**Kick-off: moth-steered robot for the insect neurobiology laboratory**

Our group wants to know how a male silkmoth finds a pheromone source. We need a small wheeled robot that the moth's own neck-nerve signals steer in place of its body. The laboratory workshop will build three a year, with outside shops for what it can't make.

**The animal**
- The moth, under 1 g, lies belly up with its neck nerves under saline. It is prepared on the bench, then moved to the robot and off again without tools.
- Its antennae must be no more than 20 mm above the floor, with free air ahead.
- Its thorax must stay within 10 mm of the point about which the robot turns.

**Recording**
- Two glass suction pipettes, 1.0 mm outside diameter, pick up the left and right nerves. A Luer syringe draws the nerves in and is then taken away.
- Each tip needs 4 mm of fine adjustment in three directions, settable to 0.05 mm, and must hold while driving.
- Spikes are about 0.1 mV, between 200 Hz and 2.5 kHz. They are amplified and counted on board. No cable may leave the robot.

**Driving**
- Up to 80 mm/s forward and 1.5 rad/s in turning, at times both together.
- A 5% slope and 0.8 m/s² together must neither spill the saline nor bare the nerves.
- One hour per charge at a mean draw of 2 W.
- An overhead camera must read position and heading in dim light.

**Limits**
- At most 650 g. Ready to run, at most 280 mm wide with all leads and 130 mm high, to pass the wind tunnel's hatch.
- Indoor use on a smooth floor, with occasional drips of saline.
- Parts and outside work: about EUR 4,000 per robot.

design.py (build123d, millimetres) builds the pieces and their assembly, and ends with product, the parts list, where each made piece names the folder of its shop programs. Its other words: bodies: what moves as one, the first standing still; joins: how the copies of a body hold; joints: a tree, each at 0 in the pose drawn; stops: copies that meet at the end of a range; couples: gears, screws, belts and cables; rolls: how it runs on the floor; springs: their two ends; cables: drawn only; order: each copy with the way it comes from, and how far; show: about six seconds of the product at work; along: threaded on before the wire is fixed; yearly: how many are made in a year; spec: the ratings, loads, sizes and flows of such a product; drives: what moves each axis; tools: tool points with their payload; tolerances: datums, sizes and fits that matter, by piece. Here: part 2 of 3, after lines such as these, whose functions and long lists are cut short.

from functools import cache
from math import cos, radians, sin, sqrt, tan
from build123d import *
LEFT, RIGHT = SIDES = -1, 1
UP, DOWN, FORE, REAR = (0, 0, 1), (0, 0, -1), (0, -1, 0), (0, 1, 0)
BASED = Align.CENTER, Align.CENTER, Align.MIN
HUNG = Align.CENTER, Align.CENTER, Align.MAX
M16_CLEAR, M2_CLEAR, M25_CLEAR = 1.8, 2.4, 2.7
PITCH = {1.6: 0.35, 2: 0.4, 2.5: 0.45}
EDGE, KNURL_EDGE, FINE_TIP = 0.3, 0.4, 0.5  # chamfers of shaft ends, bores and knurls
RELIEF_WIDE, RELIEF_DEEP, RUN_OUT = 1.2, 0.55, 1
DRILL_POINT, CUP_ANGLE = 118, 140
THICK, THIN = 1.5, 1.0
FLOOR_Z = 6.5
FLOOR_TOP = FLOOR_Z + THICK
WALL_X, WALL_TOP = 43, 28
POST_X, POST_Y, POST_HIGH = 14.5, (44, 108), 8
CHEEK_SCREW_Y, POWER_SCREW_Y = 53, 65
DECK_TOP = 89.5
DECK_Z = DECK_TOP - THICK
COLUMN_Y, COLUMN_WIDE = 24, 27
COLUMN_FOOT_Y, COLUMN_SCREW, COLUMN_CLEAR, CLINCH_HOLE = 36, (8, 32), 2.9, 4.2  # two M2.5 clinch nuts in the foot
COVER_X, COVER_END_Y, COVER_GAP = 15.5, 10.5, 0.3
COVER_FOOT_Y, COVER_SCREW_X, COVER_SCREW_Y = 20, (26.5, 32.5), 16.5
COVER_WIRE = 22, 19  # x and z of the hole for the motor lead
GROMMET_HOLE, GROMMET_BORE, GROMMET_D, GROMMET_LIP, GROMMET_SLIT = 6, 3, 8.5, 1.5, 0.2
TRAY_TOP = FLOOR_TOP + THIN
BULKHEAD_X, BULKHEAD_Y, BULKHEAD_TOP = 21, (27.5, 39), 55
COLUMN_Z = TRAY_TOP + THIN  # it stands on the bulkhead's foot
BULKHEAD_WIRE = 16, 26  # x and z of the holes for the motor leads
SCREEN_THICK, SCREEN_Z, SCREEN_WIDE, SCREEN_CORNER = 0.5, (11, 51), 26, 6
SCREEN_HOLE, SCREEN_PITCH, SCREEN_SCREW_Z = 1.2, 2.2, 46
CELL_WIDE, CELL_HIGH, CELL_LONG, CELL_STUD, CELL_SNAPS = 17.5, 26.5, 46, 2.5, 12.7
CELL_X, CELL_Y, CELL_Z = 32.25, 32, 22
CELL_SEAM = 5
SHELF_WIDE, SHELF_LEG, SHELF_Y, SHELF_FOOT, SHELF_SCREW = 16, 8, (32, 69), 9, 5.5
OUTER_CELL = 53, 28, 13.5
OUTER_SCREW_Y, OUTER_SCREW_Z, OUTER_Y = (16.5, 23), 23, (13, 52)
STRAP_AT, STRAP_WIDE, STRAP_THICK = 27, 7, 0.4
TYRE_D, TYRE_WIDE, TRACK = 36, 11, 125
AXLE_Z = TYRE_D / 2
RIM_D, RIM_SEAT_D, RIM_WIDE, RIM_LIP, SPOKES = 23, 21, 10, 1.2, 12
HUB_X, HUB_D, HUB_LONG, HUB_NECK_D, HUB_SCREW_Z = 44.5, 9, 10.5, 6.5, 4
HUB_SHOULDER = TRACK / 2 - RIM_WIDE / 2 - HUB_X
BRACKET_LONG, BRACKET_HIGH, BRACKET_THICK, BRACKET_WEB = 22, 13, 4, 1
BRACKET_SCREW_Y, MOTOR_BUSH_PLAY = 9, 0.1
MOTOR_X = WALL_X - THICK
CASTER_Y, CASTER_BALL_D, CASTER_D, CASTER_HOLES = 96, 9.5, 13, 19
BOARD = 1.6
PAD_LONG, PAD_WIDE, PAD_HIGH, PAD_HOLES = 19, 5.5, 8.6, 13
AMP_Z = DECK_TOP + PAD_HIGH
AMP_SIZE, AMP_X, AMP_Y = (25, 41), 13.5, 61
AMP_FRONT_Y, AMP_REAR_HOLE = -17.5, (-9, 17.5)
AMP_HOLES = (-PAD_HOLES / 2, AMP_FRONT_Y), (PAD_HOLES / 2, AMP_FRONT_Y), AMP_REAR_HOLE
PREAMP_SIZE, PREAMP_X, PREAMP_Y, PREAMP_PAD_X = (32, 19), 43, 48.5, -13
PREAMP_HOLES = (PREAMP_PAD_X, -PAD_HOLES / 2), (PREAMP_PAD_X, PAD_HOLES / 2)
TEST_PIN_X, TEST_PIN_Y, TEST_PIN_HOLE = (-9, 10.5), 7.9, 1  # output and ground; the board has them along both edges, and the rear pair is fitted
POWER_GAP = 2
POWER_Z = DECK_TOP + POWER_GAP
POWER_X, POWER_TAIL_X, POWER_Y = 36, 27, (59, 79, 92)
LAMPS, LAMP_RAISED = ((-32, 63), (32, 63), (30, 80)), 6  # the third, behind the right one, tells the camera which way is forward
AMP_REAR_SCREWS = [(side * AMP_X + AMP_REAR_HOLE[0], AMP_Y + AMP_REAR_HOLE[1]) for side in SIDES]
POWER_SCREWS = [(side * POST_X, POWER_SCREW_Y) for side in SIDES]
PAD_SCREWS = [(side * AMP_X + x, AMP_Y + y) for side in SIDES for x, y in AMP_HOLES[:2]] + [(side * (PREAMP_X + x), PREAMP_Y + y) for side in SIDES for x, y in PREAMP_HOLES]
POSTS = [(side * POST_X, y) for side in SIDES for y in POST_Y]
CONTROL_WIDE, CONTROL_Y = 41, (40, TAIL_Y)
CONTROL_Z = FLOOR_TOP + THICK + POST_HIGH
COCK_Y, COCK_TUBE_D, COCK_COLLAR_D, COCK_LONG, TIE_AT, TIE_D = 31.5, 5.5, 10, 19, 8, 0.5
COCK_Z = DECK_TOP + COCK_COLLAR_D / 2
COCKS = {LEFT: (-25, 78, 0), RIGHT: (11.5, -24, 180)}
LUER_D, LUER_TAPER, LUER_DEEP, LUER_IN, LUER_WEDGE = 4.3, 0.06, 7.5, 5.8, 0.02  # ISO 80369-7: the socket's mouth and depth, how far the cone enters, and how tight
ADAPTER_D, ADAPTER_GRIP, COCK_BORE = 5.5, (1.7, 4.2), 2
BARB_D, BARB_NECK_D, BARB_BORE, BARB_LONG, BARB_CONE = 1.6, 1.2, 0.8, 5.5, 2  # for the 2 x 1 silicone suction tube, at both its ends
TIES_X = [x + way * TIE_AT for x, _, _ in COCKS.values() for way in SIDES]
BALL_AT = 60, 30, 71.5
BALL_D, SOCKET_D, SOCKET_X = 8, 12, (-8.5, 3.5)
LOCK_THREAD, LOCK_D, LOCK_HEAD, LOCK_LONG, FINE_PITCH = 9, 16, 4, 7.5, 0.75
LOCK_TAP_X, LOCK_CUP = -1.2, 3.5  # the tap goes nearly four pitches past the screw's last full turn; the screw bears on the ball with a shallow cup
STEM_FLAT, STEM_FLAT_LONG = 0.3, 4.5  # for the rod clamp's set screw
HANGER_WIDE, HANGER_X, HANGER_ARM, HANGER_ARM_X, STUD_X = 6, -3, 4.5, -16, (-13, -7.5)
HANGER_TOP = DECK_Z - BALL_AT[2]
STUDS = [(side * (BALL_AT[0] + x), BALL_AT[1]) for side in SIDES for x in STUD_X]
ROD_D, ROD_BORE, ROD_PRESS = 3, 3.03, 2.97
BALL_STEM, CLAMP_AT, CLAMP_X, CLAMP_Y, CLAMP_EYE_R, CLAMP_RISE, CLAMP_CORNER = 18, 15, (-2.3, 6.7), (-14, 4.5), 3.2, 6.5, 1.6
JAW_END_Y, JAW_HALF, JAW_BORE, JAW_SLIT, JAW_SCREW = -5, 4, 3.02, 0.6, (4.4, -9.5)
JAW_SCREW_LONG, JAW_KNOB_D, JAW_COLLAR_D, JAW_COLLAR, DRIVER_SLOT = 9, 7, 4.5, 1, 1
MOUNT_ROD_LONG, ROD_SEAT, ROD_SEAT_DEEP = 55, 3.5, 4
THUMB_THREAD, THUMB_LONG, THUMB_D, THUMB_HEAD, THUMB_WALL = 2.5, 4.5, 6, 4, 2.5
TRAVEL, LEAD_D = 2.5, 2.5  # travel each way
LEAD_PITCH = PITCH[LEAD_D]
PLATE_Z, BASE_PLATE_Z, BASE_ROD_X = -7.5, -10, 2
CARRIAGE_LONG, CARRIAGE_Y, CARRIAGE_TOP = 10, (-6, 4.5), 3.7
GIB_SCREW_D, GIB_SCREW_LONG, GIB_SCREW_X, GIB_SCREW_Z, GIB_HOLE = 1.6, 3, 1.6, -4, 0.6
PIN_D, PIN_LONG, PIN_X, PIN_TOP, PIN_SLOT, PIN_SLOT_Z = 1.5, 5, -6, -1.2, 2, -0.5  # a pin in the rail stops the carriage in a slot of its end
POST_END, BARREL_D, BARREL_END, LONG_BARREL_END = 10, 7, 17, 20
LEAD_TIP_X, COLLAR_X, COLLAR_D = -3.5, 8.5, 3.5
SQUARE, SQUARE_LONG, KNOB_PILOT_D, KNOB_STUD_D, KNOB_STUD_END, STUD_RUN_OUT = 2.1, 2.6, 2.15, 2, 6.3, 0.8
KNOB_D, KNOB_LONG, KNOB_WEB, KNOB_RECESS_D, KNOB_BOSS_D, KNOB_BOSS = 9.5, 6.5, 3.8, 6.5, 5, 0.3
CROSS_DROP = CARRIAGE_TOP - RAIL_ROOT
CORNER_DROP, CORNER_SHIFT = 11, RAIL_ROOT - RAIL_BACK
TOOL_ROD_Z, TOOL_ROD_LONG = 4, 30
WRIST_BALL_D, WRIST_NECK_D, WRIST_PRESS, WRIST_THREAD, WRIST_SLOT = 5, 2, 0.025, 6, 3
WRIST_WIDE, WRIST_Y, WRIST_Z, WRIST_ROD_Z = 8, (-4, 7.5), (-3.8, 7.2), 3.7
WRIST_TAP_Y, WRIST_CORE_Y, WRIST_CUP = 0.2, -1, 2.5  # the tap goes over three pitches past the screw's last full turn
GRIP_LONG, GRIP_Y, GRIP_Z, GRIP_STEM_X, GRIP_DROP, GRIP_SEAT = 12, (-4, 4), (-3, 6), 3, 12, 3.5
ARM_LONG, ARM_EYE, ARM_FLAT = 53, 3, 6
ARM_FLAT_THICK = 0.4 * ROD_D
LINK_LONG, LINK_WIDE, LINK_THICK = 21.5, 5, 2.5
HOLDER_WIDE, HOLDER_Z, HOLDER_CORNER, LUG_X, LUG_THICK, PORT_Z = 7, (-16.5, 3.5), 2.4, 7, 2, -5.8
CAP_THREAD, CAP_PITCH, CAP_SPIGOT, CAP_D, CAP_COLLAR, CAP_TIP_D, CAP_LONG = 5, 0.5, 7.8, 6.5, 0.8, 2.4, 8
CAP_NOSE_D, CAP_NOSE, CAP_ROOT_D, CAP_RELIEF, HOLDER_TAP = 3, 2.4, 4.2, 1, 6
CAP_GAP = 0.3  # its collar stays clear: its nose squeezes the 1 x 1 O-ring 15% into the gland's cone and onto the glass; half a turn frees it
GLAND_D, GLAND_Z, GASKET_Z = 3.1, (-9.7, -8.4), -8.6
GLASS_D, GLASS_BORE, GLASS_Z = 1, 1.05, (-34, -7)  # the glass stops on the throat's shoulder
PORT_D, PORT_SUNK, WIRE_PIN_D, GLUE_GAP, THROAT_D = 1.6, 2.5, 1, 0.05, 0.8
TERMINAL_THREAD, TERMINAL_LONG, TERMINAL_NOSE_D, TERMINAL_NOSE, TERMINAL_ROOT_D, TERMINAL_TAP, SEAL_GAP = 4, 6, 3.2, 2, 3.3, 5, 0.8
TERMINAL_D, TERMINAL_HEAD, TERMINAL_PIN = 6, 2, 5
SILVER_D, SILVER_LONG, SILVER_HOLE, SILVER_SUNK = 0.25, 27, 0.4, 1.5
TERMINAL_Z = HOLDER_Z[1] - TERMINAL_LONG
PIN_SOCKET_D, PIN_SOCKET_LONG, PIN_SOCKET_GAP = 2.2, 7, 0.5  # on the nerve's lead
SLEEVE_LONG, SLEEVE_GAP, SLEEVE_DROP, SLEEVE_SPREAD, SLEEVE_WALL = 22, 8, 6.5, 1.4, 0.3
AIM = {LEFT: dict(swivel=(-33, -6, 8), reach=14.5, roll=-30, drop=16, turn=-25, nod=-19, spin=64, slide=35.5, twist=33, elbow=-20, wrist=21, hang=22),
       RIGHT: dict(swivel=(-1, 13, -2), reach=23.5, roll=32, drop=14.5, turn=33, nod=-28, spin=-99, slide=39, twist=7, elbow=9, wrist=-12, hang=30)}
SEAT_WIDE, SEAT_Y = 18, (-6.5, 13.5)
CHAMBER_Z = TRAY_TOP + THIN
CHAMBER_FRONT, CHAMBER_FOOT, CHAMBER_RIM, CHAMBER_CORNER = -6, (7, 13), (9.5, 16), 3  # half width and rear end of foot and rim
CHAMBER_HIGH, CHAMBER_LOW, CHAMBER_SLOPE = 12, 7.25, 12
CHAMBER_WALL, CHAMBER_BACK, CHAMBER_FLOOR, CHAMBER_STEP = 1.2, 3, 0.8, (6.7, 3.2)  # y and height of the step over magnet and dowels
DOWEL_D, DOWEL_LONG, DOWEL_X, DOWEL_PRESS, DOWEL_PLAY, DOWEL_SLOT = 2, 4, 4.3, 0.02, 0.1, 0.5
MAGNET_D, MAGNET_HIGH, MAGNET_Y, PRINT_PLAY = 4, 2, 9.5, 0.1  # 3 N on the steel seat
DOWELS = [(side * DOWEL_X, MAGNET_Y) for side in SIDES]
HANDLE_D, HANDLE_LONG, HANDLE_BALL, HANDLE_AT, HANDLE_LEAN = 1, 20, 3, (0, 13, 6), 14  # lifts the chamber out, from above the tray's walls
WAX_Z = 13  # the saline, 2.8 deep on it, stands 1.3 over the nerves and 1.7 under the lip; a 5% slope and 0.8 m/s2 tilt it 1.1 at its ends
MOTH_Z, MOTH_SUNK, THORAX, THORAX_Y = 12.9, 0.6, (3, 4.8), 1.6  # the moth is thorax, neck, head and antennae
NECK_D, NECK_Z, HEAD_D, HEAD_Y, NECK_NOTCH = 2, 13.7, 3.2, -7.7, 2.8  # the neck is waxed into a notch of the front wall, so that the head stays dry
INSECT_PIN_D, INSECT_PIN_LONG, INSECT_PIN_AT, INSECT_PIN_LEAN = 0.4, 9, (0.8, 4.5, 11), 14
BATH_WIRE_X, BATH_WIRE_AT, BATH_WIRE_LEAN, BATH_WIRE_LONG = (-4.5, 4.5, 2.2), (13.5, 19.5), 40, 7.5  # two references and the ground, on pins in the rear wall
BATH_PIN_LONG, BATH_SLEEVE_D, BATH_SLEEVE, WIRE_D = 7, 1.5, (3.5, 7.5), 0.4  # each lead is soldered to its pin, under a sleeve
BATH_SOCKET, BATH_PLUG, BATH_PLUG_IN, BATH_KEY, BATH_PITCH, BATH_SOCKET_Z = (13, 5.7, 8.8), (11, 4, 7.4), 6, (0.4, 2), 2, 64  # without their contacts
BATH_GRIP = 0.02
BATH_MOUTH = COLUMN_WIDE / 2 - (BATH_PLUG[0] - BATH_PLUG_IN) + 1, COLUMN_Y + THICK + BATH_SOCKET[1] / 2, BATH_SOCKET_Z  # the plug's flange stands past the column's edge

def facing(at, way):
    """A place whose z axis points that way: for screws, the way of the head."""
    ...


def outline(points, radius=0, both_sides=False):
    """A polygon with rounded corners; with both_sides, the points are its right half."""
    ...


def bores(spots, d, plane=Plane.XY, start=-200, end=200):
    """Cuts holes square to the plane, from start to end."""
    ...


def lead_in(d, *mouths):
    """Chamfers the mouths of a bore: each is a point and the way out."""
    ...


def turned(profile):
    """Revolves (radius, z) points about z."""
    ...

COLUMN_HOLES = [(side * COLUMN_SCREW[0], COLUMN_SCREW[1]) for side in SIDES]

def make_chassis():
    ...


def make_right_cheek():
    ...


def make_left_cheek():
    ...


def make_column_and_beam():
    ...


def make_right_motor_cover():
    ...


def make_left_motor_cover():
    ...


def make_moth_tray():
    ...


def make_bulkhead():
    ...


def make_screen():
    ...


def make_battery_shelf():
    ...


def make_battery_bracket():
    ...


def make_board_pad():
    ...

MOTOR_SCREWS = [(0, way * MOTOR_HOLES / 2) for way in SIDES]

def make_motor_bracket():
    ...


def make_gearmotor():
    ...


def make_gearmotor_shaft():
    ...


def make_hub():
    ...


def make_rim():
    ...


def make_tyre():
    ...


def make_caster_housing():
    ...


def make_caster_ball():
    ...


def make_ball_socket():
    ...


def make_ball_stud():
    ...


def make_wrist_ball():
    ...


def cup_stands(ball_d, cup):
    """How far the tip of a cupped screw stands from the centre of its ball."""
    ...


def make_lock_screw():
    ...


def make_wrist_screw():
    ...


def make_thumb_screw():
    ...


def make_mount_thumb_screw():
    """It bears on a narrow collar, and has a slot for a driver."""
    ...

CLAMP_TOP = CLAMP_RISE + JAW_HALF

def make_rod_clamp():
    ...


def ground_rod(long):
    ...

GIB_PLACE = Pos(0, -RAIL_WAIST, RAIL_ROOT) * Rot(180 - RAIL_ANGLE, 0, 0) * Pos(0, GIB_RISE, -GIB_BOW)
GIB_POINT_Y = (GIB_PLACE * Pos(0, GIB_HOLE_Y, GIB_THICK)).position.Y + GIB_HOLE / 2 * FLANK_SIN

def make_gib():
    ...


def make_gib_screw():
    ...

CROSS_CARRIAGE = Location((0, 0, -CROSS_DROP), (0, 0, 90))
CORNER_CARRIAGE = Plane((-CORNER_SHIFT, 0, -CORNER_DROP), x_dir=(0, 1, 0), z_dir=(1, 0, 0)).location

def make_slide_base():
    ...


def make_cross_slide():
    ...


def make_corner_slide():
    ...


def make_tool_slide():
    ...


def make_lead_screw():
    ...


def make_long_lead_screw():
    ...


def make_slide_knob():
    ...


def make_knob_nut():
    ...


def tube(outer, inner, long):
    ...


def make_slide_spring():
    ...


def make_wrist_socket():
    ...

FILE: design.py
def make_electrode_clamp():
    with BuildPart() as clamp:
        extrude(Plane.YZ * outline([(GRIP_Y[1], z) for z in GRIP_Z], 1, True), GRIP_LONG / 2, both=True)
        bores([(0, 0)], ROD_BORE, Plane.YZ)
        lead_in(ROD_BORE, *(((way * GRIP_LONG / 2, 0, 0), (way, 0, 0)) for way in SIDES))
        bores([(-GRIP_STEM_X, 0)], WRIST_NECK_D, start=0)
        lead_in(WRIST_NECK_D, ((-GRIP_STEM_X, 0, GRIP_Z[1]), UP))
        bores([(0, 0)], THUMB_THREAD, Plane.XZ)
    return clamp.part


def make_electrode_rod():
    """Its eye is the origin, in the end that is hammered flat."""
    flat_wide, blend = 1.96 * ROD_D, 1.2 * ROD_D
    with BuildPart() as rod:
        with BuildSketch(Plane.YZ.offset(-ARM_EYE)):
            Rectangle(ARM_FLAT_THICK, flat_wide)
        extrude(amount=ARM_FLAT)
        with BuildSketch(Plane.YZ.offset(ARM_FLAT - ARM_EYE)):
            Rectangle(ARM_FLAT_THICK, flat_wide)
        with BuildSketch(Plane.YZ.offset(ARM_FLAT - ARM_EYE + blend)):
            RectangleRounded(ROD_D, ROD_D, ROD_D / 2 - 0.01)
        loft()
        with BuildSketch(Plane.YZ.offset(ARM_FLAT - ARM_EYE + blend)):
            Circle(ROD_D / 2)
        extrude(amount=ARM_LONG - ARM_FLAT - blend)
        bores([(0, 0)], M25_CLEAR, Plane.XZ)
    return rod.part


def make_electrode_link():
    with BuildPart() as link:
        with BuildSketch():
            SlotCenterToCenter(LINK_LONG, LINK_WIDE)
        extrude(amount=LINK_THICK)
        bores([(way * LINK_LONG / 2, 0) for way in SIDES], THUMB_THREAD)
    return link.part


GLAND_CONE = GLAND_D / 2 / tan(radians(DRILL_POINT / 2))


def make_electrode_holder():
    low, high = HOLDER_Z
    with BuildPart() as holder:
        with BuildSketch(Plane.XY.offset(low)):
            RectangleRounded(HOLDER_WIDE, HOLDER_WIDE, HOLDER_CORNER)
        extrude(amount=high - low)
        Box(HOLDER_WIDE, HOLDER_WIDE, HOLDER_WIDE)
        with BuildSketch(Plane.XZ):
            SlotCenterPoint((LUG_X / 2, 0), (LUG_X, 0), HOLDER_WIDE)
        extrude(amount=LUG_THICK / 2, both=True)
        bores([(LUG_X, 0)], M25_CLEAR, Plane.XZ)
        bores([(0, 0)], CAP_THREAD, end=low + HOLDER_TAP)
        bores([(0, 0)], CAP_THREAD - CAP_PITCH, end=GLAND_Z[0])
        bores([(0, 0)], GLAND_D, end=GLAND_Z[1])
        with Locations((0, 0, GLAND_Z[1])):
            Cone(GLAND_D / 2, 0, GLAND_CONE, align=BASED, mode=Mode.SUBTRACT)
        bores([(0, 0)], GLASS_BORE, end=GLASS_Z[1])
        bores([(0, 0)], THROAT_D)
        bores([(0, 0)], TERMINAL_THREAD - CAP_PITCH, start=TERMINAL_Z - SEAL_GAP)
        bores([(0, 0)], TERMINAL_THREAD, start=high - TERMINAL_TAP)
        bores([(0, PORT_Z)], PORT_D + GLUE_GAP, Plane.YZ, start=0)
    return holder.part


TERMINAL_TOP = TERMINAL_LONG + TERMINAL_HEAD
TERMINAL_PROFILE = [(TERMINAL_NOSE_D / 2, 0), (TERMINAL_NOSE_D / 2, TERMINAL_NOSE), (TERMINAL_THREAD / 2, TERMINAL_NOSE + (TERMINAL_THREAD - TERMINAL_NOSE_D) / 2),
                    (TERMINAL_THREAD / 2, TERMINAL_LONG), (TERMINAL_D / 2 - EDGE, TERMINAL_LONG), (TERMINAL_D / 2, TERMINAL_LONG + EDGE)]
TERMINAL_PIN_PROFILE = [(TERMINAL_D / 2, TERMINAL_TOP - EDGE), (TERMINAL_D / 2 - EDGE, TERMINAL_TOP), (WIRE_PIN_D / 2, TERMINAL_TOP),
                        (WIRE_PIN_D / 2, TERMINAL_TOP + TERMINAL_PIN - EDGE), (WIRE_PIN_D / 2 - EDGE, TERMINAL_TOP + TERMINAL_PIN)]


def make_wire_terminal():
    """Its nose stands on z = 0; its pin takes a 1 mm socket."""
    with BuildPart() as terminal:
        turned([(0, 0), *TERMINAL_PROFILE, *TERMINAL_PIN_PROFILE, (0, TERMINAL_TOP + TERMINAL_PIN)])
        with Locations((0, 0, TERMINAL_LONG - CAP_RELIEF)):
            add(tube(TERMINAL_THREAD, TERMINAL_ROOT_D, CAP_RELIEF), mode=Mode.SUBTRACT)
        bores([(0, 0)], SILVER_HOLE, end=SILVER_SUNK)
    return terminal.part


def make_pin_socket():
    with BuildPart() as socket:
        Cylinder(PIN_SOCKET_D / 2, PIN_SOCKET_LONG, align=BASED)
        bores([(0, 0)], WIRE_PIN_D - 0.02, end=TERMINAL_PIN)
    return socket.part


def make_suction_port():
    with BuildPart() as nipple:
        turned([(BARB_BORE / 2, -PORT_SUNK), (PORT_D / 2, -PORT_SUNK), (PORT_D / 2, 0), *barb(0)])
    return nipple.part


CAP_SPIGOT_PROFILE = [(CAP_NOSE_D / 2, CAP_SPIGOT), (CAP_NOSE_D / 2, CAP_SPIGOT - CAP_NOSE), (CAP_ROOT_D / 2, CAP_SPIGOT - CAP_NOSE),
                      (CAP_THREAD / 2, CAP_SPIGOT - CAP_NOSE - (CAP_THREAD - CAP_ROOT_D) / 2), (CAP_THREAD / 2, 0), (CAP_D / 2, 0)]


def make_electrode_cap():
    with BuildPart() as cap:
        turned([(0, CAP_SPIGOT), *CAP_SPIGOT_PROFILE, (CAP_D / 2, -CAP_COLLAR), (CAP_TIP_D / 2, -CAP_LONG), (0, -CAP_LONG)])
        add(tube(CAP_THREAD, CAP_ROOT_D, CAP_RELIEF), mode=Mode.SUBTRACT)
        bores([(0, 0)], GLASS_BORE)
    return cap.part


def make_glass_electrode():
    tip, top = GLASS_Z
    with BuildPart() as glass:
        turned([(0.375, top), (GLASS_D / 2, top), (GLASS_D / 2, tip + 4), (0.2, tip), (0.08, tip), (0.375, tip + 4)])
    return glass.part


def make_silver_wire():
    with BuildPart() as wire:
        Cylinder(SILVER_D / 2, SILVER_LONG, align=HUNG)
    return wire.part


def make_lead_tape():
    with BuildPart() as tape:
        with BuildSketch(Plane.YZ):  # round the rod, the screened lead and the suction tube
            cores = outline([(0, 0), (-SLEEVE_SPREAD, -SLEEVE_DROP), (SLEEVE_SPREAD, -SLEEVE_DROP)])
            offset(cores, ROD_D / 2 + SLEEVE_WALL)
            offset(cores, ROD_D / 2, mode=Mode.SUBTRACT)
        extrude(amount=SLEEVE_LONG / 2, both=True)
    return tape.part


# ---------------------------------------------------------------- chamber and moth

INSECT_PINS = [Location((side * INSECT_PIN_AT[0], *INSECT_PIN_AT[1:]), (0, side * INSECT_PIN_LEAN, 0)) for side in SIDES]
BATH_WIRES = [Location((x, *BATH_WIRE_AT), (-BATH_WIRE_LEAN, 0, 0)) for x in BATH_WIRE_X]
ON_SEAT, HANDLE_PLACE = Pos(0, 0, CHAMBER_Z), Location(HANDLE_AT, (-HANDLE_LEAN, 0, 0))


@cache
def boat(wall=0, back=0):
    """The chamber's shape up to its sloping rim, so far inside its skin and its rear face."""
    with BuildPart() as shape:
        for (half, rear), z in ((CHAMBER_FOOT, 0), (CHAMBER_RIM, CHAMBER_HIGH)):
            with BuildSketch(Plane.XY.offset(z)) as plan:
                add(outline([(half - wall, CHAMBER_FRONT + wall), (half - wall, rear - back)], both_sides=True))
                fillet(plan.vertices().group_by(Axis.Y)[-1], CHAMBER_CORNER - wall)
                fillet(plan.vertices().group_by(Axis.Y)[0], 0.85 * half - wall)
        loft()
        if not wall:
            split(bisect_by=Plane((0, CHAMBER_FRONT, CHAMBER_LOW), z_dir=(0, -sin(radians(CHAMBER_SLOPE)), cos(radians(CHAMBER_SLOPE)))), keep=Keep.BOTTOM)
    return shape.part


@cache
def chamber_room():
    with BuildPart() as room:
        add(boat(CHAMBER_WALL, CHAMBER_BACK))
        split(bisect_by=Plane.XY.offset(CHAMBER_FLOOR))
        with Locations((0, CHAMBER_STEP[0], 0)):
            Box(SEAT_WIDE, SEAT_WIDE, CHAMBER_STEP[1], align=(Align.CENTER, Align.MIN, Align.MIN), mode=Mode.SUBTRACT)
    return room.part


def neck_notch():
    with BuildPart() as notch:
        with Locations((0, CHAMBER_FRONT, WAX_Z - MOTH_SUNK - CHAMBER_Z)):
            Box(NECK_NOTCH, 3 * CHAMBER_WALL, CHAMBER_HIGH, align=BASED)
    return notch.part


def make_chamber():
    with BuildPart() as chamber:
        add(boat())
        add([chamber_room(), neck_notch()], mode=Mode.SUBTRACT)
        bores([(0, MAGNET_Y)], MAGNET_D + PRINT_PLAY, end=MAGNET_HIGH + PRINT_PLAY)
        with BuildSketch():  # a hole and a slot for the dowels
            with Locations(DOWELS[0]):
                Circle((DOWEL_D + DOWEL_PLAY) / 2)
            with Locations(DOWELS[1]):
                SlotCenterToCenter(DOWEL_SLOT, DOWEL_D + DOWEL_PLAY)
        extrude(amount=DOWEL_LONG - 2 * THIN + EDGE, mode=Mode.SUBTRACT)
        lead_in(DOWEL_D + DOWEL_PLAY, *(((x, y, 0), DOWN) for x, y in DOWELS))
        bores([(0, 0)], HANDLE_D + PRINT_PLAY, HANDLE_PLACE, start=0)
        with Locations([ON_SEAT.inverse() * place for place in BATH_WIRES]):
            Cylinder((WIRE_PIN_D + PRINT_PLAY) / 2, 2 * BATH_PIN_LONG, mode=Mode.SUBTRACT)
    return chamber.part


def make_seat_plate():
    with BuildPart() as plate:
        extrude(outline([(SEAT_WIDE / 2, y) for y in SEAT_Y], 1, True), THIN)
        bores(DOWELS, DOWEL_D - DOWEL_PRESS)
    return plate.part


def make_dowel():
    with BuildPart() as dowel:
        Cylinder(DOWEL_D / 2, DOWEL_LONG, align=BASED)
        chamfer(dowel.edges().filter_by(GeomType.CIRCLE), 0.2)
    return dowel.part


def make_magnet():
    with BuildPart() as magnet:
        Cylinder(MAGNET_D / 2, MAGNET_HIGH, align=BASED)
    return magnet.part


def headed_pin(d, long, head_d):  # without its point
    with BuildPart() as pin:
        Cylinder(d / 2, long, align=BASED)
        with Locations((0, 0, long)):
            Sphere(head_d / 2)
    return pin.part


def make_bath_wire():
    with BuildPart() as wire:
        Cylinder(WIRE_D / 2, BATH_WIRE_LONG, align=HUNG)
        with Locations((0, 0, -1)):
            Cylinder(WIRE_PIN_D / 2, BATH_PIN_LONG, align=BASED)
    return wire.part


def make_bath_plug(tight=BATH_GRIP):
    """It goes in toward -x; the socket's mouth is at x = 0."""
    long, thick, wide = BATH_PLUG
    with BuildPart() as plug:
        with BuildSketch(Plane.YZ.offset(-BATH_PLUG_IN)):
            Rectangle(thick, wide + tight)
            with Locations((thick / 2, 0)):
                Rectangle(2 * BATH_KEY[0], BATH_KEY[1])
        extrude(amount=long)
        with Locations((long - BATH_PLUG_IN, 0, 0)):  # finger flange
            Box(1, *BATH_SOCKET[1:], align=(Align.MAX, Align.CENTER, Align.CENTER))
    return plug.part


def make_bath_socket():
    with BuildPart() as socket:
        Box(*BATH_SOCKET, align=(Align.MAX, Align.CENTER, Align.CENTER))
        add(make_bath_plug(0), mode=Mode.SUBTRACT)
    return socket.part


@cache
def moth_body():
    with BuildPart() as moth:
        with BuildSketch(Plane.XY.offset(MOTH_Z)):
            with Locations((0, THORAX_Y)):
                Ellipse(*THORAX)
            split(bisect_by=Plane.YZ)
        revolve(axis=Axis((0, 0, MOTH_Z), (0, 1, 0)))
        split(bisect_by=Plane.XY.offset(WAX_Z - MOTH_SUNK))
        with Locations(facing((0, HEAD_Y, NECK_Z), REAR)):
            Cylinder(NECK_D / 2, -HEAD_Y, align=BASED)
    return moth.part


def make_moth():
    with BuildPart() as moth:
        add(moth_body())
        with Locations((0, HEAD_Y, NECK_Z)):
            Sphere(HEAD_D / 2)
        for side in SIDES:  # eyes and antennae
            with Locations((side * 1.3, HEAD_Y + 0.2, NECK_Z + 0.6)):
                Sphere(0.85)
            with BuildLine() as path:
                ThreePointArc((side * 0.4, HEAD_Y - 0.9, NECK_Z - 0.2), (side * 3, HEAD_Y - 3.4, NECK_Z - 0.4), (side * 8, HEAD_Y - 3.2, NECK_Z - 0.4))
            with BuildSketch(Plane(path.line @ 0, z_dir=path.line % 0)):
                Circle(0.4)
            sweep(path=path.line)
        with Locations(INSECT_PINS):
            Cylinder(INSECT_PIN_D / 2, INSECT_PIN_LONG, align=BASED, mode=Mode.SUBTRACT)
    return moth.part


def make_wax_bed():
    with BuildPart() as wax:
        add(ON_SEAT * chamber_room())
        split(bisect_by=Plane.XY.offset(WAX_Z), keep=Keep.BOTTOM)
        add(moth_body(), mode=Mode.SUBTRACT)
        with Locations(INSECT_PINS):
            Cylinder(INSECT_PIN_D / 2, INSECT_PIN_LONG, align=BASED, mode=Mode.SUBTRACT)
    return wax.part


def make_wax_dam():
    with BuildPart() as dam:
        add(ON_SEAT * neck_notch())
        add(ON_SEAT * boat(), mode=Mode.INTERSECT)
        add([ON_SEAT * chamber_room(), moth_body()], mode=Mode.SUBTRACT)
    return dam.part


# ---------------------------------------------------------------- boards, bare

def bare_board(shape, holes, leads=(), lead_d=0.9):
    with BuildPart() as board:
        extrude(shape, BOARD)
        bores(holes, 2.2)
        if leads:
            bores(leads, lead_d)
    return board.part


def panel(wide, long):
    return [(wide / 2, -long / 2), (wide / 2, long / 2)]


PREAMP_EDGE, AMP_EDGE = panel(*PREAMP_SIZE), panel(*AMP_SIZE)
CONTROL_EDGE = [(CONTROL_WIDE / 2, y) for y in CONTROL_Y]
POWER_EDGE = [(POWER_X, POWER_Y[0]), (POWER_X, POWER_Y[1]), (POWER_TAIL_X, POWER_Y[1] + POWER_X - POWER_TAIL_X), (POWER_TAIL_X, POWER_Y[2])]
TEST_PINS = [(x, way * TEST_PIN_Y) for way in SIDES for x in TEST_PIN_X]
LAMP_LEADS = [(x + way * 1.27, y) for x, y in LAMPS for way in SIDES]


def make_preamplifier_board():
    return bare_board(outline(PREAMP_EDGE, both_sides=True), PREAMP_HOLES, TEST_PINS, TEST_PIN_HOLE)


def make_main_amplifier_board():
    return bare_board(outline(AMP_EDGE, both_sides=True), AMP_HOLES)


def make_power_board():
    return bare_board(outline(POWER_EDGE, both_sides=True), [*POWER_SCREWS, *AMP_REAR_SCREWS], LAMP_LEADS)


def make_controller_board():
    return bare_board(outline(CONTROL_EDGE, both_sides=True), POSTS)


# ---------------------------------------------------------------- bought units

def make_battery():
    with BuildPart() as cell:
        with BuildSketch():
            RectangleRounded(CELL_WIDE, CELL_HIGH, 4)
        extrude(amount=CELL_LONG)
        fillet(cell.edges().group_by(Axis.Z)[0] + cell.edges().group_by(Axis.Z)[-1], 1)
        with BuildSketch(Plane.XY.offset(CELL_SEAM)):  # seam of the end cap
            RectangleRounded(CELL_WIDE, CELL_HIGH, 4)
            RectangleRounded(CELL_WIDE - 0.5, CELL_HIGH - 0.5, 3.75, mode=Mode.SUBTRACT)
        extrude(amount=0.4, mode=Mode.SUBTRACT)
        with BuildSketch():  # sunk bottom plate
            RectangleRounded(CELL_WIDE - 5, CELL_HIGH - 5, 3.5)
        extrude(amount=0.6, mode=Mode.SUBTRACT)
        with Locations(*((0, way * CELL_SNAPS / 2, CELL_LONG) for way in SIDES)):
            Cylinder(3, CELL_STUD, align=BASED)
    return cell.part


def make_battery_snap():
    with BuildPart() as snap:
        with BuildSketch(Plane.XY.offset(CELL_STUD)):
            SlotOverall(25, 12, rotation=90)
        extrude(amount=2)
        with BuildSketch(Plane.XY.offset(0.5)):
            with Locations(*((0, way * CELL_SNAPS / 2) for way in SIDES)):
                Circle(3.8)
                Circle(2.99, mode=Mode.SUBTRACT)
        extrude(amount=CELL_STUD - 0.5)
    return snap.part


def make_battery_strap():
    with BuildPart() as strap:
        for more, mode in ((STRAP_THICK, Mode.ADD), (0, Mode.SUBTRACT)):
            with BuildSketch() as loop:
                with Locations((0, -THIN / 2)):
                    Rectangle(CELL_WIDE + 2 * more, CELL_HIGH + THIN + 2 * more)
                fillet(loop.vertices().group_by(Axis.Y)[-1], 4 + more)
                fillet(loop.vertices().group_by(Axis.Y)[0], 0.7 + more)
            extrude(amount=STRAP_WIDE, mode=mode)
    return strap.part


def luer_cone(start, end, more=0):
    """The 6% taper along z, with the socket's mouth at z = 0."""
    return [((LUER_D + more + LUER_TAPER * z) / 2, z) for z in (start, end)]


def barb(root):
    """The outline of a hose barb, from its root on z to its bore."""
    end = root + BARB_LONG
    return [(BARB_NECK_D / 2, root), (BARB_NECK_D / 2, end - BARB_CONE), (BARB_D / 2, end - BARB_CONE), (BARB_NECK_D / 2 - 0.05, end), (BARB_BORE / 2, end)]


COCK_OUTLET, COCK_INLET = facing((-COCK_LONG, 0, 0), (-1, 0, 0)), facing((0, 16, 0), REAR)


def make_stopcock_body():
    with BuildPart() as socket:
        turned([(0, -LUER_DEEP), *luer_cone(-LUER_DEEP, 0), (0, 0)])
    with BuildPart() as body:
        turned([(0, -3.5), (3.5, -3.5), (4.25, -2.5), (4.25, 6), (0, 6)])
        Cylinder(COCK_TUBE_D / 2, 2 * COCK_LONG - 2, rotation=(0, 90, 0))
        with Locations(Plane.YZ.offset(COCK_LONG - 3)):  # Luer lock collar with its blind cap
            Cylinder(COCK_COLLAR_D / 2, 3)
            with PolarLocations(COCK_COLLAR_D / 2, 10):
                Box(0.8, 1.2, 3, mode=Mode.SUBTRACT)
        with Locations(COCK_OUTLET):  # female Luer port for the tube's adapter
            Cylinder(3.5, 6, align=HUNG)
        with Locations(COCK_INLET):  # and for the syringe
            Cylinder(3.2, 16, align=HUNG)
            Cylinder(3.9, 1, align=HUNG)
        bores([(0, 0)], 5.54)
        with Locations(COCK_OUTLET, COCK_INLET):
            add(socket.part, mode=Mode.SUBTRACT)
        bores([(0, 0)], COCK_BORE, Plane.ZX, 0)
        bores([(0, 0)], COCK_BORE, Plane.YZ, end=COCK_LONG - 3)
    return body.part


def make_luer_adapter():
    near, far = ADAPTER_GRIP
    with BuildPart() as adapter:
        turned([(COCK_BORE / 2, -LUER_IN), *luer_cone(-LUER_IN, near, LUER_WEDGE), (ADAPTER_D / 2, near), (ADAPTER_D / 2, far), *barb(far), (BARB_BORE / 2, far - 1), (COCK_BORE / 2, near)])
        with Locations((0, 0, near)), PolarLocations(ADAPTER_D / 2, 8):  # finger ribs
            Box(0.6, 0.8, far - near, align=BASED, mode=Mode.SUBTRACT)
    return adapter.part


def make_stopcock_plug():
    with BuildPart() as plug:
        turned([(0, -3.5), (2.75, -3.5), (2.75, 6), (4.8, 6), (4.8, 10.5), (4.3, 11), (0, 11)])
        with BuildSketch(Plane.XY.offset(6.2)):
            SlotCenterPoint((-8, 0), (-16.5, 0), 4.5)
        extrude(amount=4.8)
        with Locations(Plane.XY.offset(6.2) * Pos(1, 0)):
            Box(3, 10.5, 4.8, align=BASED)
        with Locations(*((x, way * 2.25, 6.2) for x in (-10, -11.5, -13, -14.5, -16) for way in SIDES)):  # finger ribs
            Box(0.6, 0.6, 4.8, align=BASED, mode=Mode.SUBTRACT)
        bores([(0, 0)], 5.5, start=8)
        bores([(-16.3, 0)], 2.2, start=9)
        bores([(0, 0)], COCK_BORE, Plane.YZ, -3, 3)
        bores([(0, 0)], COCK_BORE, Plane.ZX, 0, 3)
    return plug.part


def make_tie_wire():  # a closed loop, without its twisted ends
    r, low = (COCK_TUBE_D + TIE_D) / 2, DECK_Z - TIE_D / 2 - COCK_Z
    with BuildPart() as tie:
        with BuildLine(Plane.YZ) as path:
            FilletPolyline((-r, 0), (-r, low), (r, low), (r, 0), radius=0.6)
            ThreePointArc((r, 0), (0, r), (-r, 0))
        with BuildSketch(Plane.XY):
            with Locations((0, -r)):
                Circle(TIE_D / 2)
        sweep(path=path.line)
    return tie.part


def make_marker_lamp():
    with BuildPart() as lamp:
        Cylinder(2.5, LAMP_RAISED + 6.1, align=BASED)
        with Locations((0, 0, LAMP_RAISED)):
            Cylinder(2.9, 1, align=BASED)
        with Locations((0, 0, LAMP_RAISED + 6.1)):
            Sphere(2.5)
        with Locations((-1.27, 0, 0), (1.27, 0, 0)):
            Cylinder(0.3, BOARD + 1, align=HUNG)
    return lamp.part


def make_test_pin():
    with BuildPart() as pin:
        turned([(0, -BOARD - 0.5), (0.45, -BOARD - 0.5), (0.45, 0), (0.9, 0), (0.9, 0.5), (0.5, 0.5), (0.5, 4.2), (0.9, 4.2), (0.9, 5), (0, 5)])
    return pin.part


def make_column_nut():
    with BuildPart() as nut:
        Cylinder(3.15, 1.5, align=BASED)
        Cylinder(CLINCH_HOLE / 2, 0.9, align=HUNG)
        bores([(0, 0)], 2.5)
    return nut.part


def make_standoff():
    with BuildPart() as post:
        with BuildSketch():
            RegularPolygon(2, 6, major_radius=False)
        extrude(amount=POST_HIGH)
        bores([(0, 0)], 2)
    return post.part


@cache
def screw(d, long, head_d=0, head=0):
    with BuildPart() as part:
        Cylinder(d / 2, long, align=HUNG)
        if head:
            Cylinder(head_d / 2, head, align=BASED)
            fillet(part.edges().group_by(Axis.Z)[-1], 0.1 if head >= d else 0.5 * head)
    return part.part


def make_nut():
    with BuildPart() as nut:
        with BuildSketch():
            RegularPolygon(2, 6, major_radius=False)
        extrude(amount=1.6)
        bores([(0, 0)], 2)
    return nut.part


def make_grommet():
    bore, groove, lip, half = GROMMET_BORE / 2, GROMMET_HOLE / 2, GROMMET_D / 2, THIN / 2
    with BuildPart() as grommet:
        turned([(bore, -half - GROMMET_LIP), (lip, -half - GROMMET_LIP), (lip, -half), (groove, -half), (groove, half), (lip, half), (lip, half + GROMMET_LIP), (bore, half + GROMMET_LIP)])
        fillet(grommet.edges().group_by(Axis.Z)[0] + grommet.edges().group_by(Axis.Z)[-1], 0.8)
        Box(GROMMET_D, GROMMET_SLIT, GROMMET_D, align=(Align.MIN, Align.CENTER, Align.CENTER), mode=Mode.SUBTRACT)
    return grommet.part


def make_gasket():
    with BuildPart() as ring:
        Torus(1, 0.5)
    return ring.part


# ---------------------------------------------------------------- places

def axle(side, x):
    """On the axle at that distance from the middle, z outward and x rearward."""
    return Plane((side * x, 0, AXLE_Z), x_dir=(0, 1, 0), z_dir=(side, 0, 0)).location


def wheel(side, x):
    """The same place, turned so that the hub's set screw is on top."""
    return axle(side, x) * Rot(0, 0, -90 * side)

def arm_places(side):
    """The places along one electrode arm, from the ball of its swivel to its holder."""
    aim, at = AIM[side], {}
    at["ball"] = Pos(side * BALL_AT[0], *BALL_AT[1:])
    at["socket"] = at["ball"] * Rot(0, 0, 90 - 90 * side)
    swivel = at["ball"] * Rot(*aim["swivel"])
    at["stud"] = swivel * Rot(90 - 90 * side, 0, 0) * Rot(0, 90 * side, 0)
    at["clamp"] = swivel * Pos(side * CLAMP_AT, 0, 0) * Rot(90 - 90 * side, 0, 0)
    seat = swivel * Pos(side * CLAMP_AT, -aim["reach"], side * CLAMP_RISE) * Rot(0, aim["roll"], 0)
    head = seat * Pos(-side * BASE_ROD_X, BASE_PLATE_Z - CROSS_DROP, 0)
    at["traverse"] = head * Plane((0, CROSS_DROP, 0), x_dir=(side, 0, 0), z_dir=FORE).location
    at["feed"] = head * Plane((0, 0, 0), x_dir=UP, z_dir=FORE).location
    at["reach"] = head * Plane((-side * CORNER_DROP, -CORNER_SHIFT, 0), x_dir=FORE, z_dir=(-side, 0, 0)).location
    at["carriages"] = at["feed"] * CROSS_CARRIAGE, at["reach"] * CORNER_CARRIAGE, at["reach"]
    at["mount rod"] = at["traverse"] * Pos(BASE_ROD_X, 0, BASE_PLATE_Z + ROD_SEAT) * Rot(180, 0, 0)
    at["wrist"] = head * Pos(-side * (CORNER_DROP + TOOL_ROD_Z), -CORNER_SHIFT, -aim["drop"]) * Rot(0, 0, aim["turn"])
    at["stem"] = at["wrist"] * Rot(aim["nod"], 0, 0) * Rot(0, 0, aim["spin"])
    grip = at["stem"] * Pos(side * GRIP_STEM_X, 0, -GRIP_DROP)
    at["grip"] = grip * Rot(0, 0, 90 - 90 * side)
    at["grip screw"] = grip * facing((0, -ROD_D / 2, 0), FORE)
    at["eye"] = grip * Pos(-side * aim["slide"], 0, 0) * Rot(aim["twist"], 0, 0)
    at["rod"] = at["eye"] * Rot(0, 0, 90 - 90 * side)
    at["tape"] = at["eye"] * Pos(side * (aim["slide"] - SLEEVE_GAP - SLEEVE_LONG / 2), 0, 0) * Rot(aim["hang"], 0, 0)
    knuckle = at["eye"] * Rot(0, aim["elbow"], 0)
    at["link"] = knuckle * Plane((0, ARM_FLAT_THICK / 2, -LINK_LONG / 2), x_dir=UP, z_dir=REAR).location
    at["knuckle screw"] = knuckle * facing((0, THUMB_LONG - ARM_FLAT_THICK / 2, 0), FORE)
    hinge = knuckle * Pos(0, (ARM_FLAT_THICK - LUG_THICK) / 2, -LINK_LONG) * Rot(0, aim["wrist"], 0)
    at["holder screw"] = hinge * facing((0, THUMB_LONG - LUG_THICK / 2, 0), FORE)
    at["holder"] = hinge * Rot(0, 0, 90 - 90 * side) * Pos(-LUG_X, 0, 0)
    at["port"] = at["holder"] * facing((HOLDER_WIDE / 2, 0, PORT_Z), (1, 0, 0))
    at["terminal"] = at["holder"] * Pos(0, 0, TERMINAL_Z)
    return at


ARMS = {side: arm_places(side) for side in SIDES}
SLIDES = ("traverse", LONG_BARREL_END), ("feed", BARREL_END), ("reach", BARREL_END)
ALONG_X = Rot(0, 90, 0)
CELLS = [Plane(at, x_dir=(-1, 0, 0), z_dir=REAR).location for at in (
    *((side * CELL_X, CELL_Y, CELL_Z + CELL_HIGH / 2) for side in SIDES), (*OUTER_CELL[:2], OUTER_CELL[2] + CELL_HIGH / 2))]
COCK_PLACES = {side: Pos(x, COCK_Y, COCK_Z) * Rot(tilt, 0, 0) * Rot(0, 0, turn) for side, (x, tilt, turn) in COCKS.items()}
PREAMPS = {side: Pos(side * PREAMP_X, PREAMP_Y, AMP_Z + BOARD) * Rot(0, 0, 90 - 90 * side) * Rot(180, 0, 0) for side in SIDES}

# Screws with nuts: the place under the head, the way of the head, and the grip
SHORT_BOLTS = [*(((side * x, COVER_SCREW_Y, FLOOR_Z), DOWN, THICK + THIN) for side in SIDES for x in COVER_SCREW_X),
               *(((side * CELL_X, y, FLOOR_Z), DOWN, THICK + THIN) for side in SIDES for y in (SHELF_Y[0] - SHELF_SCREW, SHELF_Y[1] + SHELF_SCREW)),
               *(((WALL_X + THIN, y, OUTER_SCREW_Z), (1, 0, 0), THICK + THIN) for y in OUTER_SCREW_Y),
               *(((0, CASTER_Y + way * CASTER_HOLES / 2, FLOOR_Z - 1.5), DOWN, THICK + 1.5) for way in SIDES),
               ((0, COLUMN_Y - SCREEN_THICK, SCREEN_SCREW_Z), FORE, THICK + SCREEN_THICK),
               *(((side * POST_X, CHEEK_SCREW_Y, DECK_TOP), UP, 2 * THICK) for side in SIDES)]
POWER_BOLTS = [((x, y, POWER_Z + BOARD), UP, BOARD + POWER_GAP + 2 * THICK) for x, y in POWER_SCREWS]
AMP_BOLTS = [((x, y, AMP_Z + BOARD), UP, BOARD + PAD_HIGH + THICK) for x, y in (*PAD_SCREWS, *AMP_REAR_SCREWS)]

if __name__ == "__main__":
    arms = list(ARMS.values())
    slides = [(arm[name], end) for arm in arms for name, end in SLIDES]
    carriages = [carriage for arm in arms for carriage in arm["carriages"]]
    pan = lambda long: screw(2, long, 4, 1.6)
    nut, thumb, standoff, spring, knob, pad = make_nut(), make_thumb_screw(), make_standoff(), make_slide_spring(), make_slide_knob(), make_board_pad()
    stop_pin, low_spacer, high_spacer = tube(PIN_D, 0.9, PIN_LONG), tube(4, 2.2, POWER_GAP), tube(4, 2.2, AMP_Z - POWER_Z - BOARD)
    clamp, tape, tie, gasket = make_electrode_clamp(), make_lead_tape(), make_tie_wire(), make_gasket()

    def copies(piece, places):
        return [place * piece for place in places]

    assembly = Compound(children=[
        make_chassis(),  # Chassis-1
        make_left_cheek(),  # Left cheek-1
        make_right_cheek(),  # Right cheek-1
        make_column_and_beam(),  # Column and beam-1
        make_left_motor_cover(),  # Left motor cover-1
        make_right_motor_cover(),  # Right motor cover-1
        make_moth_tray(),  # Moth tray-1
        make_bulkhead(),  # Bulkhead-1
        *copies(make_grommet(), [Plane((side * x, y - THIN / 2, z), x_dir=DOWN, z_dir=REAR).location for (x, z), y in ((COVER_WIRE, COVER_END_Y), (BULKHEAD_WIRE, BULKHEAD_Y[1])) for side in SIDES]),  # Grommet
        Plane.XZ.offset(-COLUMN_Y).location * make_screen(),  # Screen-1
        *copies(make_battery_shelf(), [Pos(side * CELL_X, 0, 0) for side in SIDES]),  # Battery shelf
        make_battery_bracket(),  # Battery bracket-1
        *copies(make_battery(), CELLS),  # Battery
        *copies(make_battery_snap(), [cell * Pos(0, 0, CELL_LONG) for cell in CELLS]),  # Battery snap
        *copies(make_battery_strap(), [cell * Pos(0, 0, STRAP_AT) for cell in CELLS]),  # Battery strap
        *copies(make_motor_bracket(), [axle(side, MOTOR_X) for side in SIDES]),  # Motor bracket
        *copies(make_gearmotor(), [axle(side, MOTOR_X) for side in SIDES]),  # Gearmotor
        *copies(make_gearmotor_shaft(), [wheel(side, MOTOR_X) for side in SIDES]),  # Gearmotor shaft
        *copies(screw(1.6, 3, 3.2, 1.3), [axle(side, MOTOR_X + BRACKET_WEB) * Pos(x, y) for side in SIDES for x, y in MOTOR_SCREWS]),  # Motor screw
        *copies(pan(14), [facing((side * (WALL_X - THICK - BRACKET_THICK), -BRACKET_SCREW_Y, AXLE_Z), (-side, 0, 0)) for side in SIDES]),  # Front bracket screw
        *copies(pan(8), [facing((side * (WALL_X - THICK - BRACKET_THICK), BRACKET_SCREW_Y, AXLE_Z), (-side, 0, 0)) for side in SIDES]),  # Rear bracket screw
        *copies(nut, [axle(side, WALL_X) * Pos(way * BRACKET_SCREW_Y, 0, 0) for side in SIDES for way in SIDES]),  # Bracket nut
        *copies(make_hub(), [wheel(side, HUB_X) for side in SIDES]),  # Hub
        *copies(screw(2.5, 3), [wheel(side, HUB_X) * facing((-4, 0, HUB_SCREW_Z), (-1, 0, 0)) for side in SIDES]),  # Hub set screw
        *copies(make_rim(), [wheel(side, HUB_X + HUB_SHOULDER) for side in SIDES]),  # Rim
        *copies(make_tyre(), [axle(side, TRACK / 2) for side in SIDES]),  # Tyre
        *copies(screw(2, 10, 3.8, 2), [axle(side, TRACK / 2 + RIM_WIDE / 2 + 0.5) for side in SIDES]),  # Wheel screw
        Pos(0, CASTER_Y, CASTER_BALL_D / 2) * make_caster_housing(),  # Caster housing-1
        Pos(0, CASTER_Y, CASTER_BALL_D / 2) * make_caster_ball(),  # Caster ball-1
        *copies(standoff, [Pos(x, y, FLOOR_TOP + THICK) for x, y in POSTS]),  # Standoff
        *copies(pan(6), [facing((x, y, FLOOR_Z), DOWN) for x, y in POSTS]),  # Standoff screw
        Pos(0, 0, CONTROL_Z) * make_controller_board(),  # Controller board-1
        *copies(pan(6), [Pos(x, y, CONTROL_Z + BOARD) for x, y in POSTS]),  # Controller screw
        *copies(pan(5), [facing(at, way) for at, way, _ in SHORT_BOLTS]),  # Frame screw
        *copies(nut, [facing(at, way) * Pos(0, 0, -grip - 1.6) for at, way, grip in SHORT_BOLTS]),  # Frame nut
        *copies(make_column_nut(), [Pos(x, y, COLUMN_Z + THICK) for x, y in COLUMN_HOLES]),  # Column nut
        *copies(screw(2.5, 8, 5, 2.1), [facing((x, y, FLOOR_Z), DOWN) for x, y in COLUMN_HOLES]),  # Column screw
        *copies(low_spacer, [Pos(x, y, DECK_TOP) for x, y in (*POWER_SCREWS, *AMP_REAR_SCREWS)]),  # Low spacer
        Pos(0, 0, POWER_Z) * make_power_board(),  # Power board-1
        *copies(make_marker_lamp(), [Pos(x, y, POWER_Z + BOARD) for x, y in LAMPS]),  # Marker lamp
        *copies(pan(10), [facing(at, way) for at, way, _ in POWER_BOLTS]),  # Power board screw
        *copies(high_spacer, [Pos(x, y, POWER_Z + BOARD) for x, y in AMP_REAR_SCREWS]),  # High spacer
        *copies(pad, [*(Pos(side * AMP_X, AMP_Y + AMP_FRONT_Y, DECK_TOP) for side in SIDES), *(Location((side * (PREAMP_X + PREAMP_PAD_X), PREAMP_Y, DECK_TOP), 90) for side in SIDES)]),  # Board pad
        *copies(make_main_amplifier_board(), [Pos(side * AMP_X, AMP_Y, AMP_Z) for side in SIDES]),  # Main amplifier board
        *copies(make_preamplifier_board(), PREAMPS.values()),  # Preamplifier board
        *copies(make_test_pin(), [Pos(side * (PREAMP_X + x), PREAMP_Y + TEST_PIN_Y, AMP_Z + BOARD) for side in SIDES for x in TEST_PIN_X]),  # Test pin
        *copies(pan(14), [facing(at, way) for at, way, _ in AMP_BOLTS]),  # Amplifier screw
        *copies(nut, [facing(at, way) * Pos(0, 0, -grip - 1.6) for at, way, grip in POWER_BOLTS + AMP_BOLTS]),  # Deck nut
        *copies(make_stopcock_body(), COCK_PLACES.values()),  # Stopcock body
        *copies(make_stopcock_plug(), COCK_PLACES.values()),  # Stopcock plug
        *copies(make_luer_adapter(), [cock * COCK_OUTLET for cock in COCK_PLACES.values()]),  # Luer adapter
        *copies(tie, [Pos(x, COCK_Y, COCK_Z) for x in TIES_X]),  # Tie wire
        *copies(make_ball_socket(), [arm["socket"] for arm in arms]),  # Ball socket
        *copies(screw(2, 8), [Pos(x, y, DECK_Z - HANGER_ARM + 8) for x, y in STUDS]),  # Socket stud
        *copies(nut, [Pos(x, y, DECK_TOP) for x, y in STUDS]),  # Socket nut
        *copies(make_ball_stud(), [arm["stud"] for arm in arms]),  # Ball stud
        *copies(make_lock_screw(), [arm["socket"] * facing((-cup_stands(BALL_D, LOCK_CUP), 0, 0), (-1, 0, 0)) for arm in arms]),  # Lock screw
        *copies(make_rod_clamp(), [arm["clamp"] for arm in arms]),  # Rod clamp
        *copies(screw(2.5, 3), [arm["clamp"] * facing((0, ROD_D / 2 - STEM_FLAT + 3, 0), (0, 1, 0)) for arm in arms]),  # Clamp set screw
        *copies(make_mount_thumb_screw(), [arm["clamp"] * Pos(*JAW_SCREW, CLAMP_TOP - JAW_SCREW_LONG) for arm in arms]),  # Mount thumb screw
        *copies(ground_rod(MOUNT_ROD_LONG), [arm["mount rod"] for arm in arms]),  # Mount rod
        *copies(make_slide_base(), [arm["traverse"] for arm in arms]),  # Slide base
        *copies(make_cross_slide(), [arm["feed"] for arm in arms]),  # Cross slide
        *copies(make_corner_slide(), [arm["reach"] for arm in arms]),  # Corner slide
        *copies(make_tool_slide(), [arm["reach"] for arm in arms]),  # Tool slide
        *copies(spring, [slide * Pos(CARRIAGE_LONG / 2, 0, 0) * ALONG_X for slide, _ in slides]),  # Slide spring
        *copies(stop_pin, [slide * Pos(PIN_X, 0, PIN_TOP - PIN_LONG) for slide, _ in slides]),  # Stop pin
        *copies(make_gib(), [carriage * GIB_PLACE for carriage in carriages]),  # Gib
        *copies(make_gib_screw(), [carriage * facing((way * GIB_SCREW_X, GIB_POINT_Y, GIB_SCREW_Z), FORE) for carriage in carriages for way in SIDES]),  # Gib screw
        *copies(knob, [slide * Pos(end, 0, 0) * ALONG_X for slide, end in slides]),  # Slide knob
        *copies(make_knob_nut(), [slide * Pos(end + KNOB_WEB, 0, 0) * ALONG_X for slide, end in slides]),  # Knob nut
        *copies(make_long_lead_screw(), [slide * Pos(end, 0, 0) * ALONG_X for slide, end in slides if end == LONG_BARREL_END]),  # Long lead screw
        *copies(make_lead_screw(), [slide * Pos(end, 0, 0) * ALONG_X for slide, end in slides if end == BARREL_END]),  # Lead screw
        *copies(thumb, [arm["reach"] * Pos(0, 0, TOOL_ROD_Z + ROD_D / 2) for arm in arms]),  # Tool thumb screw
        *copies(ground_rod(TOOL_ROD_LONG), [arm["wrist"] * Pos(0, 0, WRIST_ROD_Z) for arm in arms]),  # Tool rod
        *copies(make_wrist_socket(), [arm["wrist"] for arm in arms]),  # Wrist socket
        *copies(make_wrist_ball(), [arm["stem"] * Rot(180, 0, 0) for arm in arms]),  # Wrist ball
        *copies(make_wrist_screw(), [arm["wrist"] * facing((0, cup_stands(WRIST_BALL_D, WRIST_CUP), 0), (0, 1, 0)) for arm in arms]),  # Wrist screw
        ARMS[LEFT]["grip"] * clamp,  # Black electrode clamp-1
        ARMS[RIGHT]["grip"] * clamp,  # Bright electrode clamp-1
        *copies(thumb, [arm["grip screw"] for arm in arms]),  # Electrode thumb screw
        *copies(make_electrode_rod(), [arm["rod"] for arm in arms]),  # Electrode rod
        ARMS[LEFT]["tape"] * tape,  # Black lead tape-1
        ARMS[RIGHT]["tape"] * tape,  # Yellow lead tape-1
        *copies(make_electrode_link(), [arm["link"] for arm in arms]),  # Electrode link
        *copies(thumb, [arm[name] for arm in arms for name in ("knuckle screw", "holder screw")]),  # Knuckle screw
        *copies(make_electrode_holder(), [arm["holder"] for arm in arms]),  # Electrode holder
        *copies(gasket, [arm["holder"] * Pos(0, 0, GASKET_Z) for arm in arms]),  # Electrode gasket
        *copies(gasket, [arm["terminal"] * Pos(0, 0, -SEAL_GAP / 2) for arm in arms]),  # Terminal gasket
        *copies(make_electrode_cap(), [arm["holder"] * Pos(0, 0, HOLDER_Z[0] - CAP_GAP) for arm in arms]),  # Electrode cap
        *copies(make_glass_electrode(), [arm["holder"] for arm in arms]),  # Glass electrode
        *copies(make_wire_terminal(), [arm["terminal"] for arm in arms]),  # Wire terminal
        *copies(make_silver_wire(), [arm["terminal"] * Pos(0, 0, SILVER_SUNK) for arm in arms]),  # Silver wire
        *copies(make_pin_socket(), [arm["terminal"] * Pos(0, 0, TERMINAL_TOP + PIN_SOCKET_GAP) for arm in arms]),  # Nerve lead socket
        *copies(make_suction_port(), [arm["port"] for arm in arms]),  # Suction port
        Pos(0, 0, TRAY_TOP) * make_seat_plate(),  # Seat plate-1
        *copies(make_dowel(), [Pos(x, y, FLOOR_TOP) for x, y in DOWELS]),  # Seat dowel
        ON_SEAT * make_chamber(),  # Chamber-1
        ON_SEAT * Pos(0, MAGNET_Y) * make_magnet(),  # Chamber magnet-1
        ON_SEAT * HANDLE_PLACE * headed_pin(HANDLE_D, HANDLE_LONG, HANDLE_BALL),  # Chamber handle-1
        *copies(make_bath_wire(), BATH_WIRES),  # Bath wire
        *copies(tube(BATH_SLEEVE_D, WIRE_PIN_D - 0.01, BATH_SLEEVE[1] - BATH_SLEEVE[0]), [pin * Pos(0, 0, BATH_SLEEVE[0]) for pin in BATH_WIRES]),  # Bath sleeve
        Pos(BATH_MOUTH) * make_bath_socket(),  # Bath socket-1
        Pos(BATH_MOUTH) * make_bath_plug(),  # Bath plug-1
        make_wax_bed(),  # Wax bed-1
        make_moth(),  # Moth-1
        make_wax_dam(),  # Wax dam-1
        *copies(headed_pin(INSECT_PIN_D, INSECT_PIN_LONG, 2 * INSECT_PIN_D), INSECT_PINS),  # Insect pin
    ])

# ---------------------------------------------------------------- product

SHEET, BAR, BRASS = "aluminium 5052-H32", "aluminium 6061-T6", "brass C360"
SCREW_STEEL, LEAF_STEEL = "stainless steel 303", "stainless spring steel 301"
SEAT_STEEL = "stainless steel 430"  # magnetic
STUD_STEEL = "stainless steel 420"  # bar as sold, quenched and tempered to a yield of 600 MPa: a ball slips in its socket before its stem bends
BRIGHT, BLACK, NICKEL, DARK_WIRE = "aluminium", "black anodised", "nickel", "#3a3028 paint"
GEARMOTOR = "micro metal DC gear motor N10 12 x 10, 6 V 0.12 A, 100:1, 150 rpm, with magnetic encoder and suppression capacitor"
CASTER, STOPCOCK = "flanged ball caster 9.5", "three-way Luer stopcock"


def made(folder, material, finish, **more):
    return {"folder": folder, "material": material, "finish": finish, **more}


def bought(name, material=None, finish=None, grams=None, **more):
    return {"bought": name, **{key: value for key, value in (("material", material), ("finish", finish), ("grams", grams)) if value}, **more}


def thread(d, pitch, start, end, male=False):
    return {"male": male, "d": d, "pitch": pitch, "from": list(start), "to": list(end)}


def tapped_carriage(place=Location()):
    return [thread(LEAD_D, LEAD_PITCH, *((place * Pos(way * CARRIAGE_LONG / 2, 0, 0)).position for way in SIDES)),
            *(thread(GIB_SCREW_D, PITCH[GIB_SCREW_D], *((place * Pos(way * GIB_SCREW_X, y, GIB_SCREW_Z)).position for y in (CARRIAGE_Y[0], GIB_POINT_Y))) for way in SIDES)]


def lead_threads(barrel_end):
    return [thread(LEAD_D, LEAD_PITCH, (0, 0, COLLAR_X - RUN_OUT - barrel_end), (0, 0, LEAD_TIP_X - barrel_end), True),
            thread(KNOB_STUD_D, PITCH[KNOB_STUD_D], (0, 0, SQUARE_LONG + STUD_RUN_OUT), (0, 0, KNOB_STUD_END), True)]


THUMB_SCREW = made("thumb_screw", BRASS, NICKEL, threads=[thread(THUMB_THREAD, PITCH[THUMB_THREAD], (0, 0, THUMB_LONG - RUN_OUT), (0, 0, 0), True)])
GRIP_THREADS = [thread(THUMB_THREAD, PITCH[THUMB_THREAD], (0, y, 0), (0, way * ROD_D / 2, 0)) for y, way in zip(GRIP_Y, SIDES)]

pieces = {
    "Chassis": made("chassis", SHEET, BRIGHT),
    "Left cheek": made("left_cheek", SHEET, BRIGHT),
    "Right cheek": made("right_cheek", SHEET, BRIGHT),
    "Column and beam": made("column_and_beam", SHEET, BRIGHT),
    "Left motor cover": made("left_motor_cover", SHEET, BRIGHT),
    "Right motor cover": made("right_motor_cover", SHEET, BRIGHT),
    "Moth tray": made("moth_tray", SHEET, BRIGHT),
    "Bulkhead": made("bulkhead", SHEET, BRIGHT),
    "Screen": made("screen", SHEET, BRIGHT),
    "Battery shelf": made("battery_shelf", SHEET, BRIGHT),
    "Battery bracket": made("battery_bracket", SHEET, BRIGHT),
    "Board pad": made("board_pad", "acetal (POM)", "black plastic"),
    "Motor bracket": made("motor_bracket", BAR, BRIGHT),
    "Hub": made("hub", BAR, BRIGHT),
    "Rim": made("rim", "PA12", "light grey plastic"),
    "Ball socket": made("ball_socket", BAR, BRIGHT, threads=[thread(LOCK_THREAD, FINE_PITCH, (SOCKET_X[0], 0, 0), (LOCK_TAP_X, 0, 0)),
                                                             *(thread(2, PITCH[2], (x, 0, HANGER_TOP), (x, 0, HANGER_TOP - HANGER_ARM)) for x in STUD_X)]),
    "Ball stud": made("ball_stud", STUD_STEEL, "stainless steel"),
    "Lock screw": made("lock_screw", BRASS, NICKEL, threads=[thread(LOCK_THREAD, FINE_PITCH, (0, 0, LOCK_LONG - RELIEF_WIDE), (0, 0, 0), True)]),
    "Rod clamp": made("rod_clamp", BAR, BLACK, threads=[thread(THUMB_THREAD, PITCH[THUMB_THREAD], (*JAW_SCREW, CLAMP_RISE - JAW_SLIT / 2), (*JAW_SCREW, 0)),
                                                        thread(2.5, PITCH[2.5], (0, CLAMP_Y[1], 0), (0, ROD_D / 2, 0))]),
    "Slide base": made("slide_base", BAR, BLACK),
    "Cross slide": made("cross_slide", BAR, BLACK, threads=tapped_carriage(CROSS_CARRIAGE)),
    "Corner slide": made("corner_slide", BAR, BLACK, threads=tapped_carriage(CORNER_CARRIAGE)),
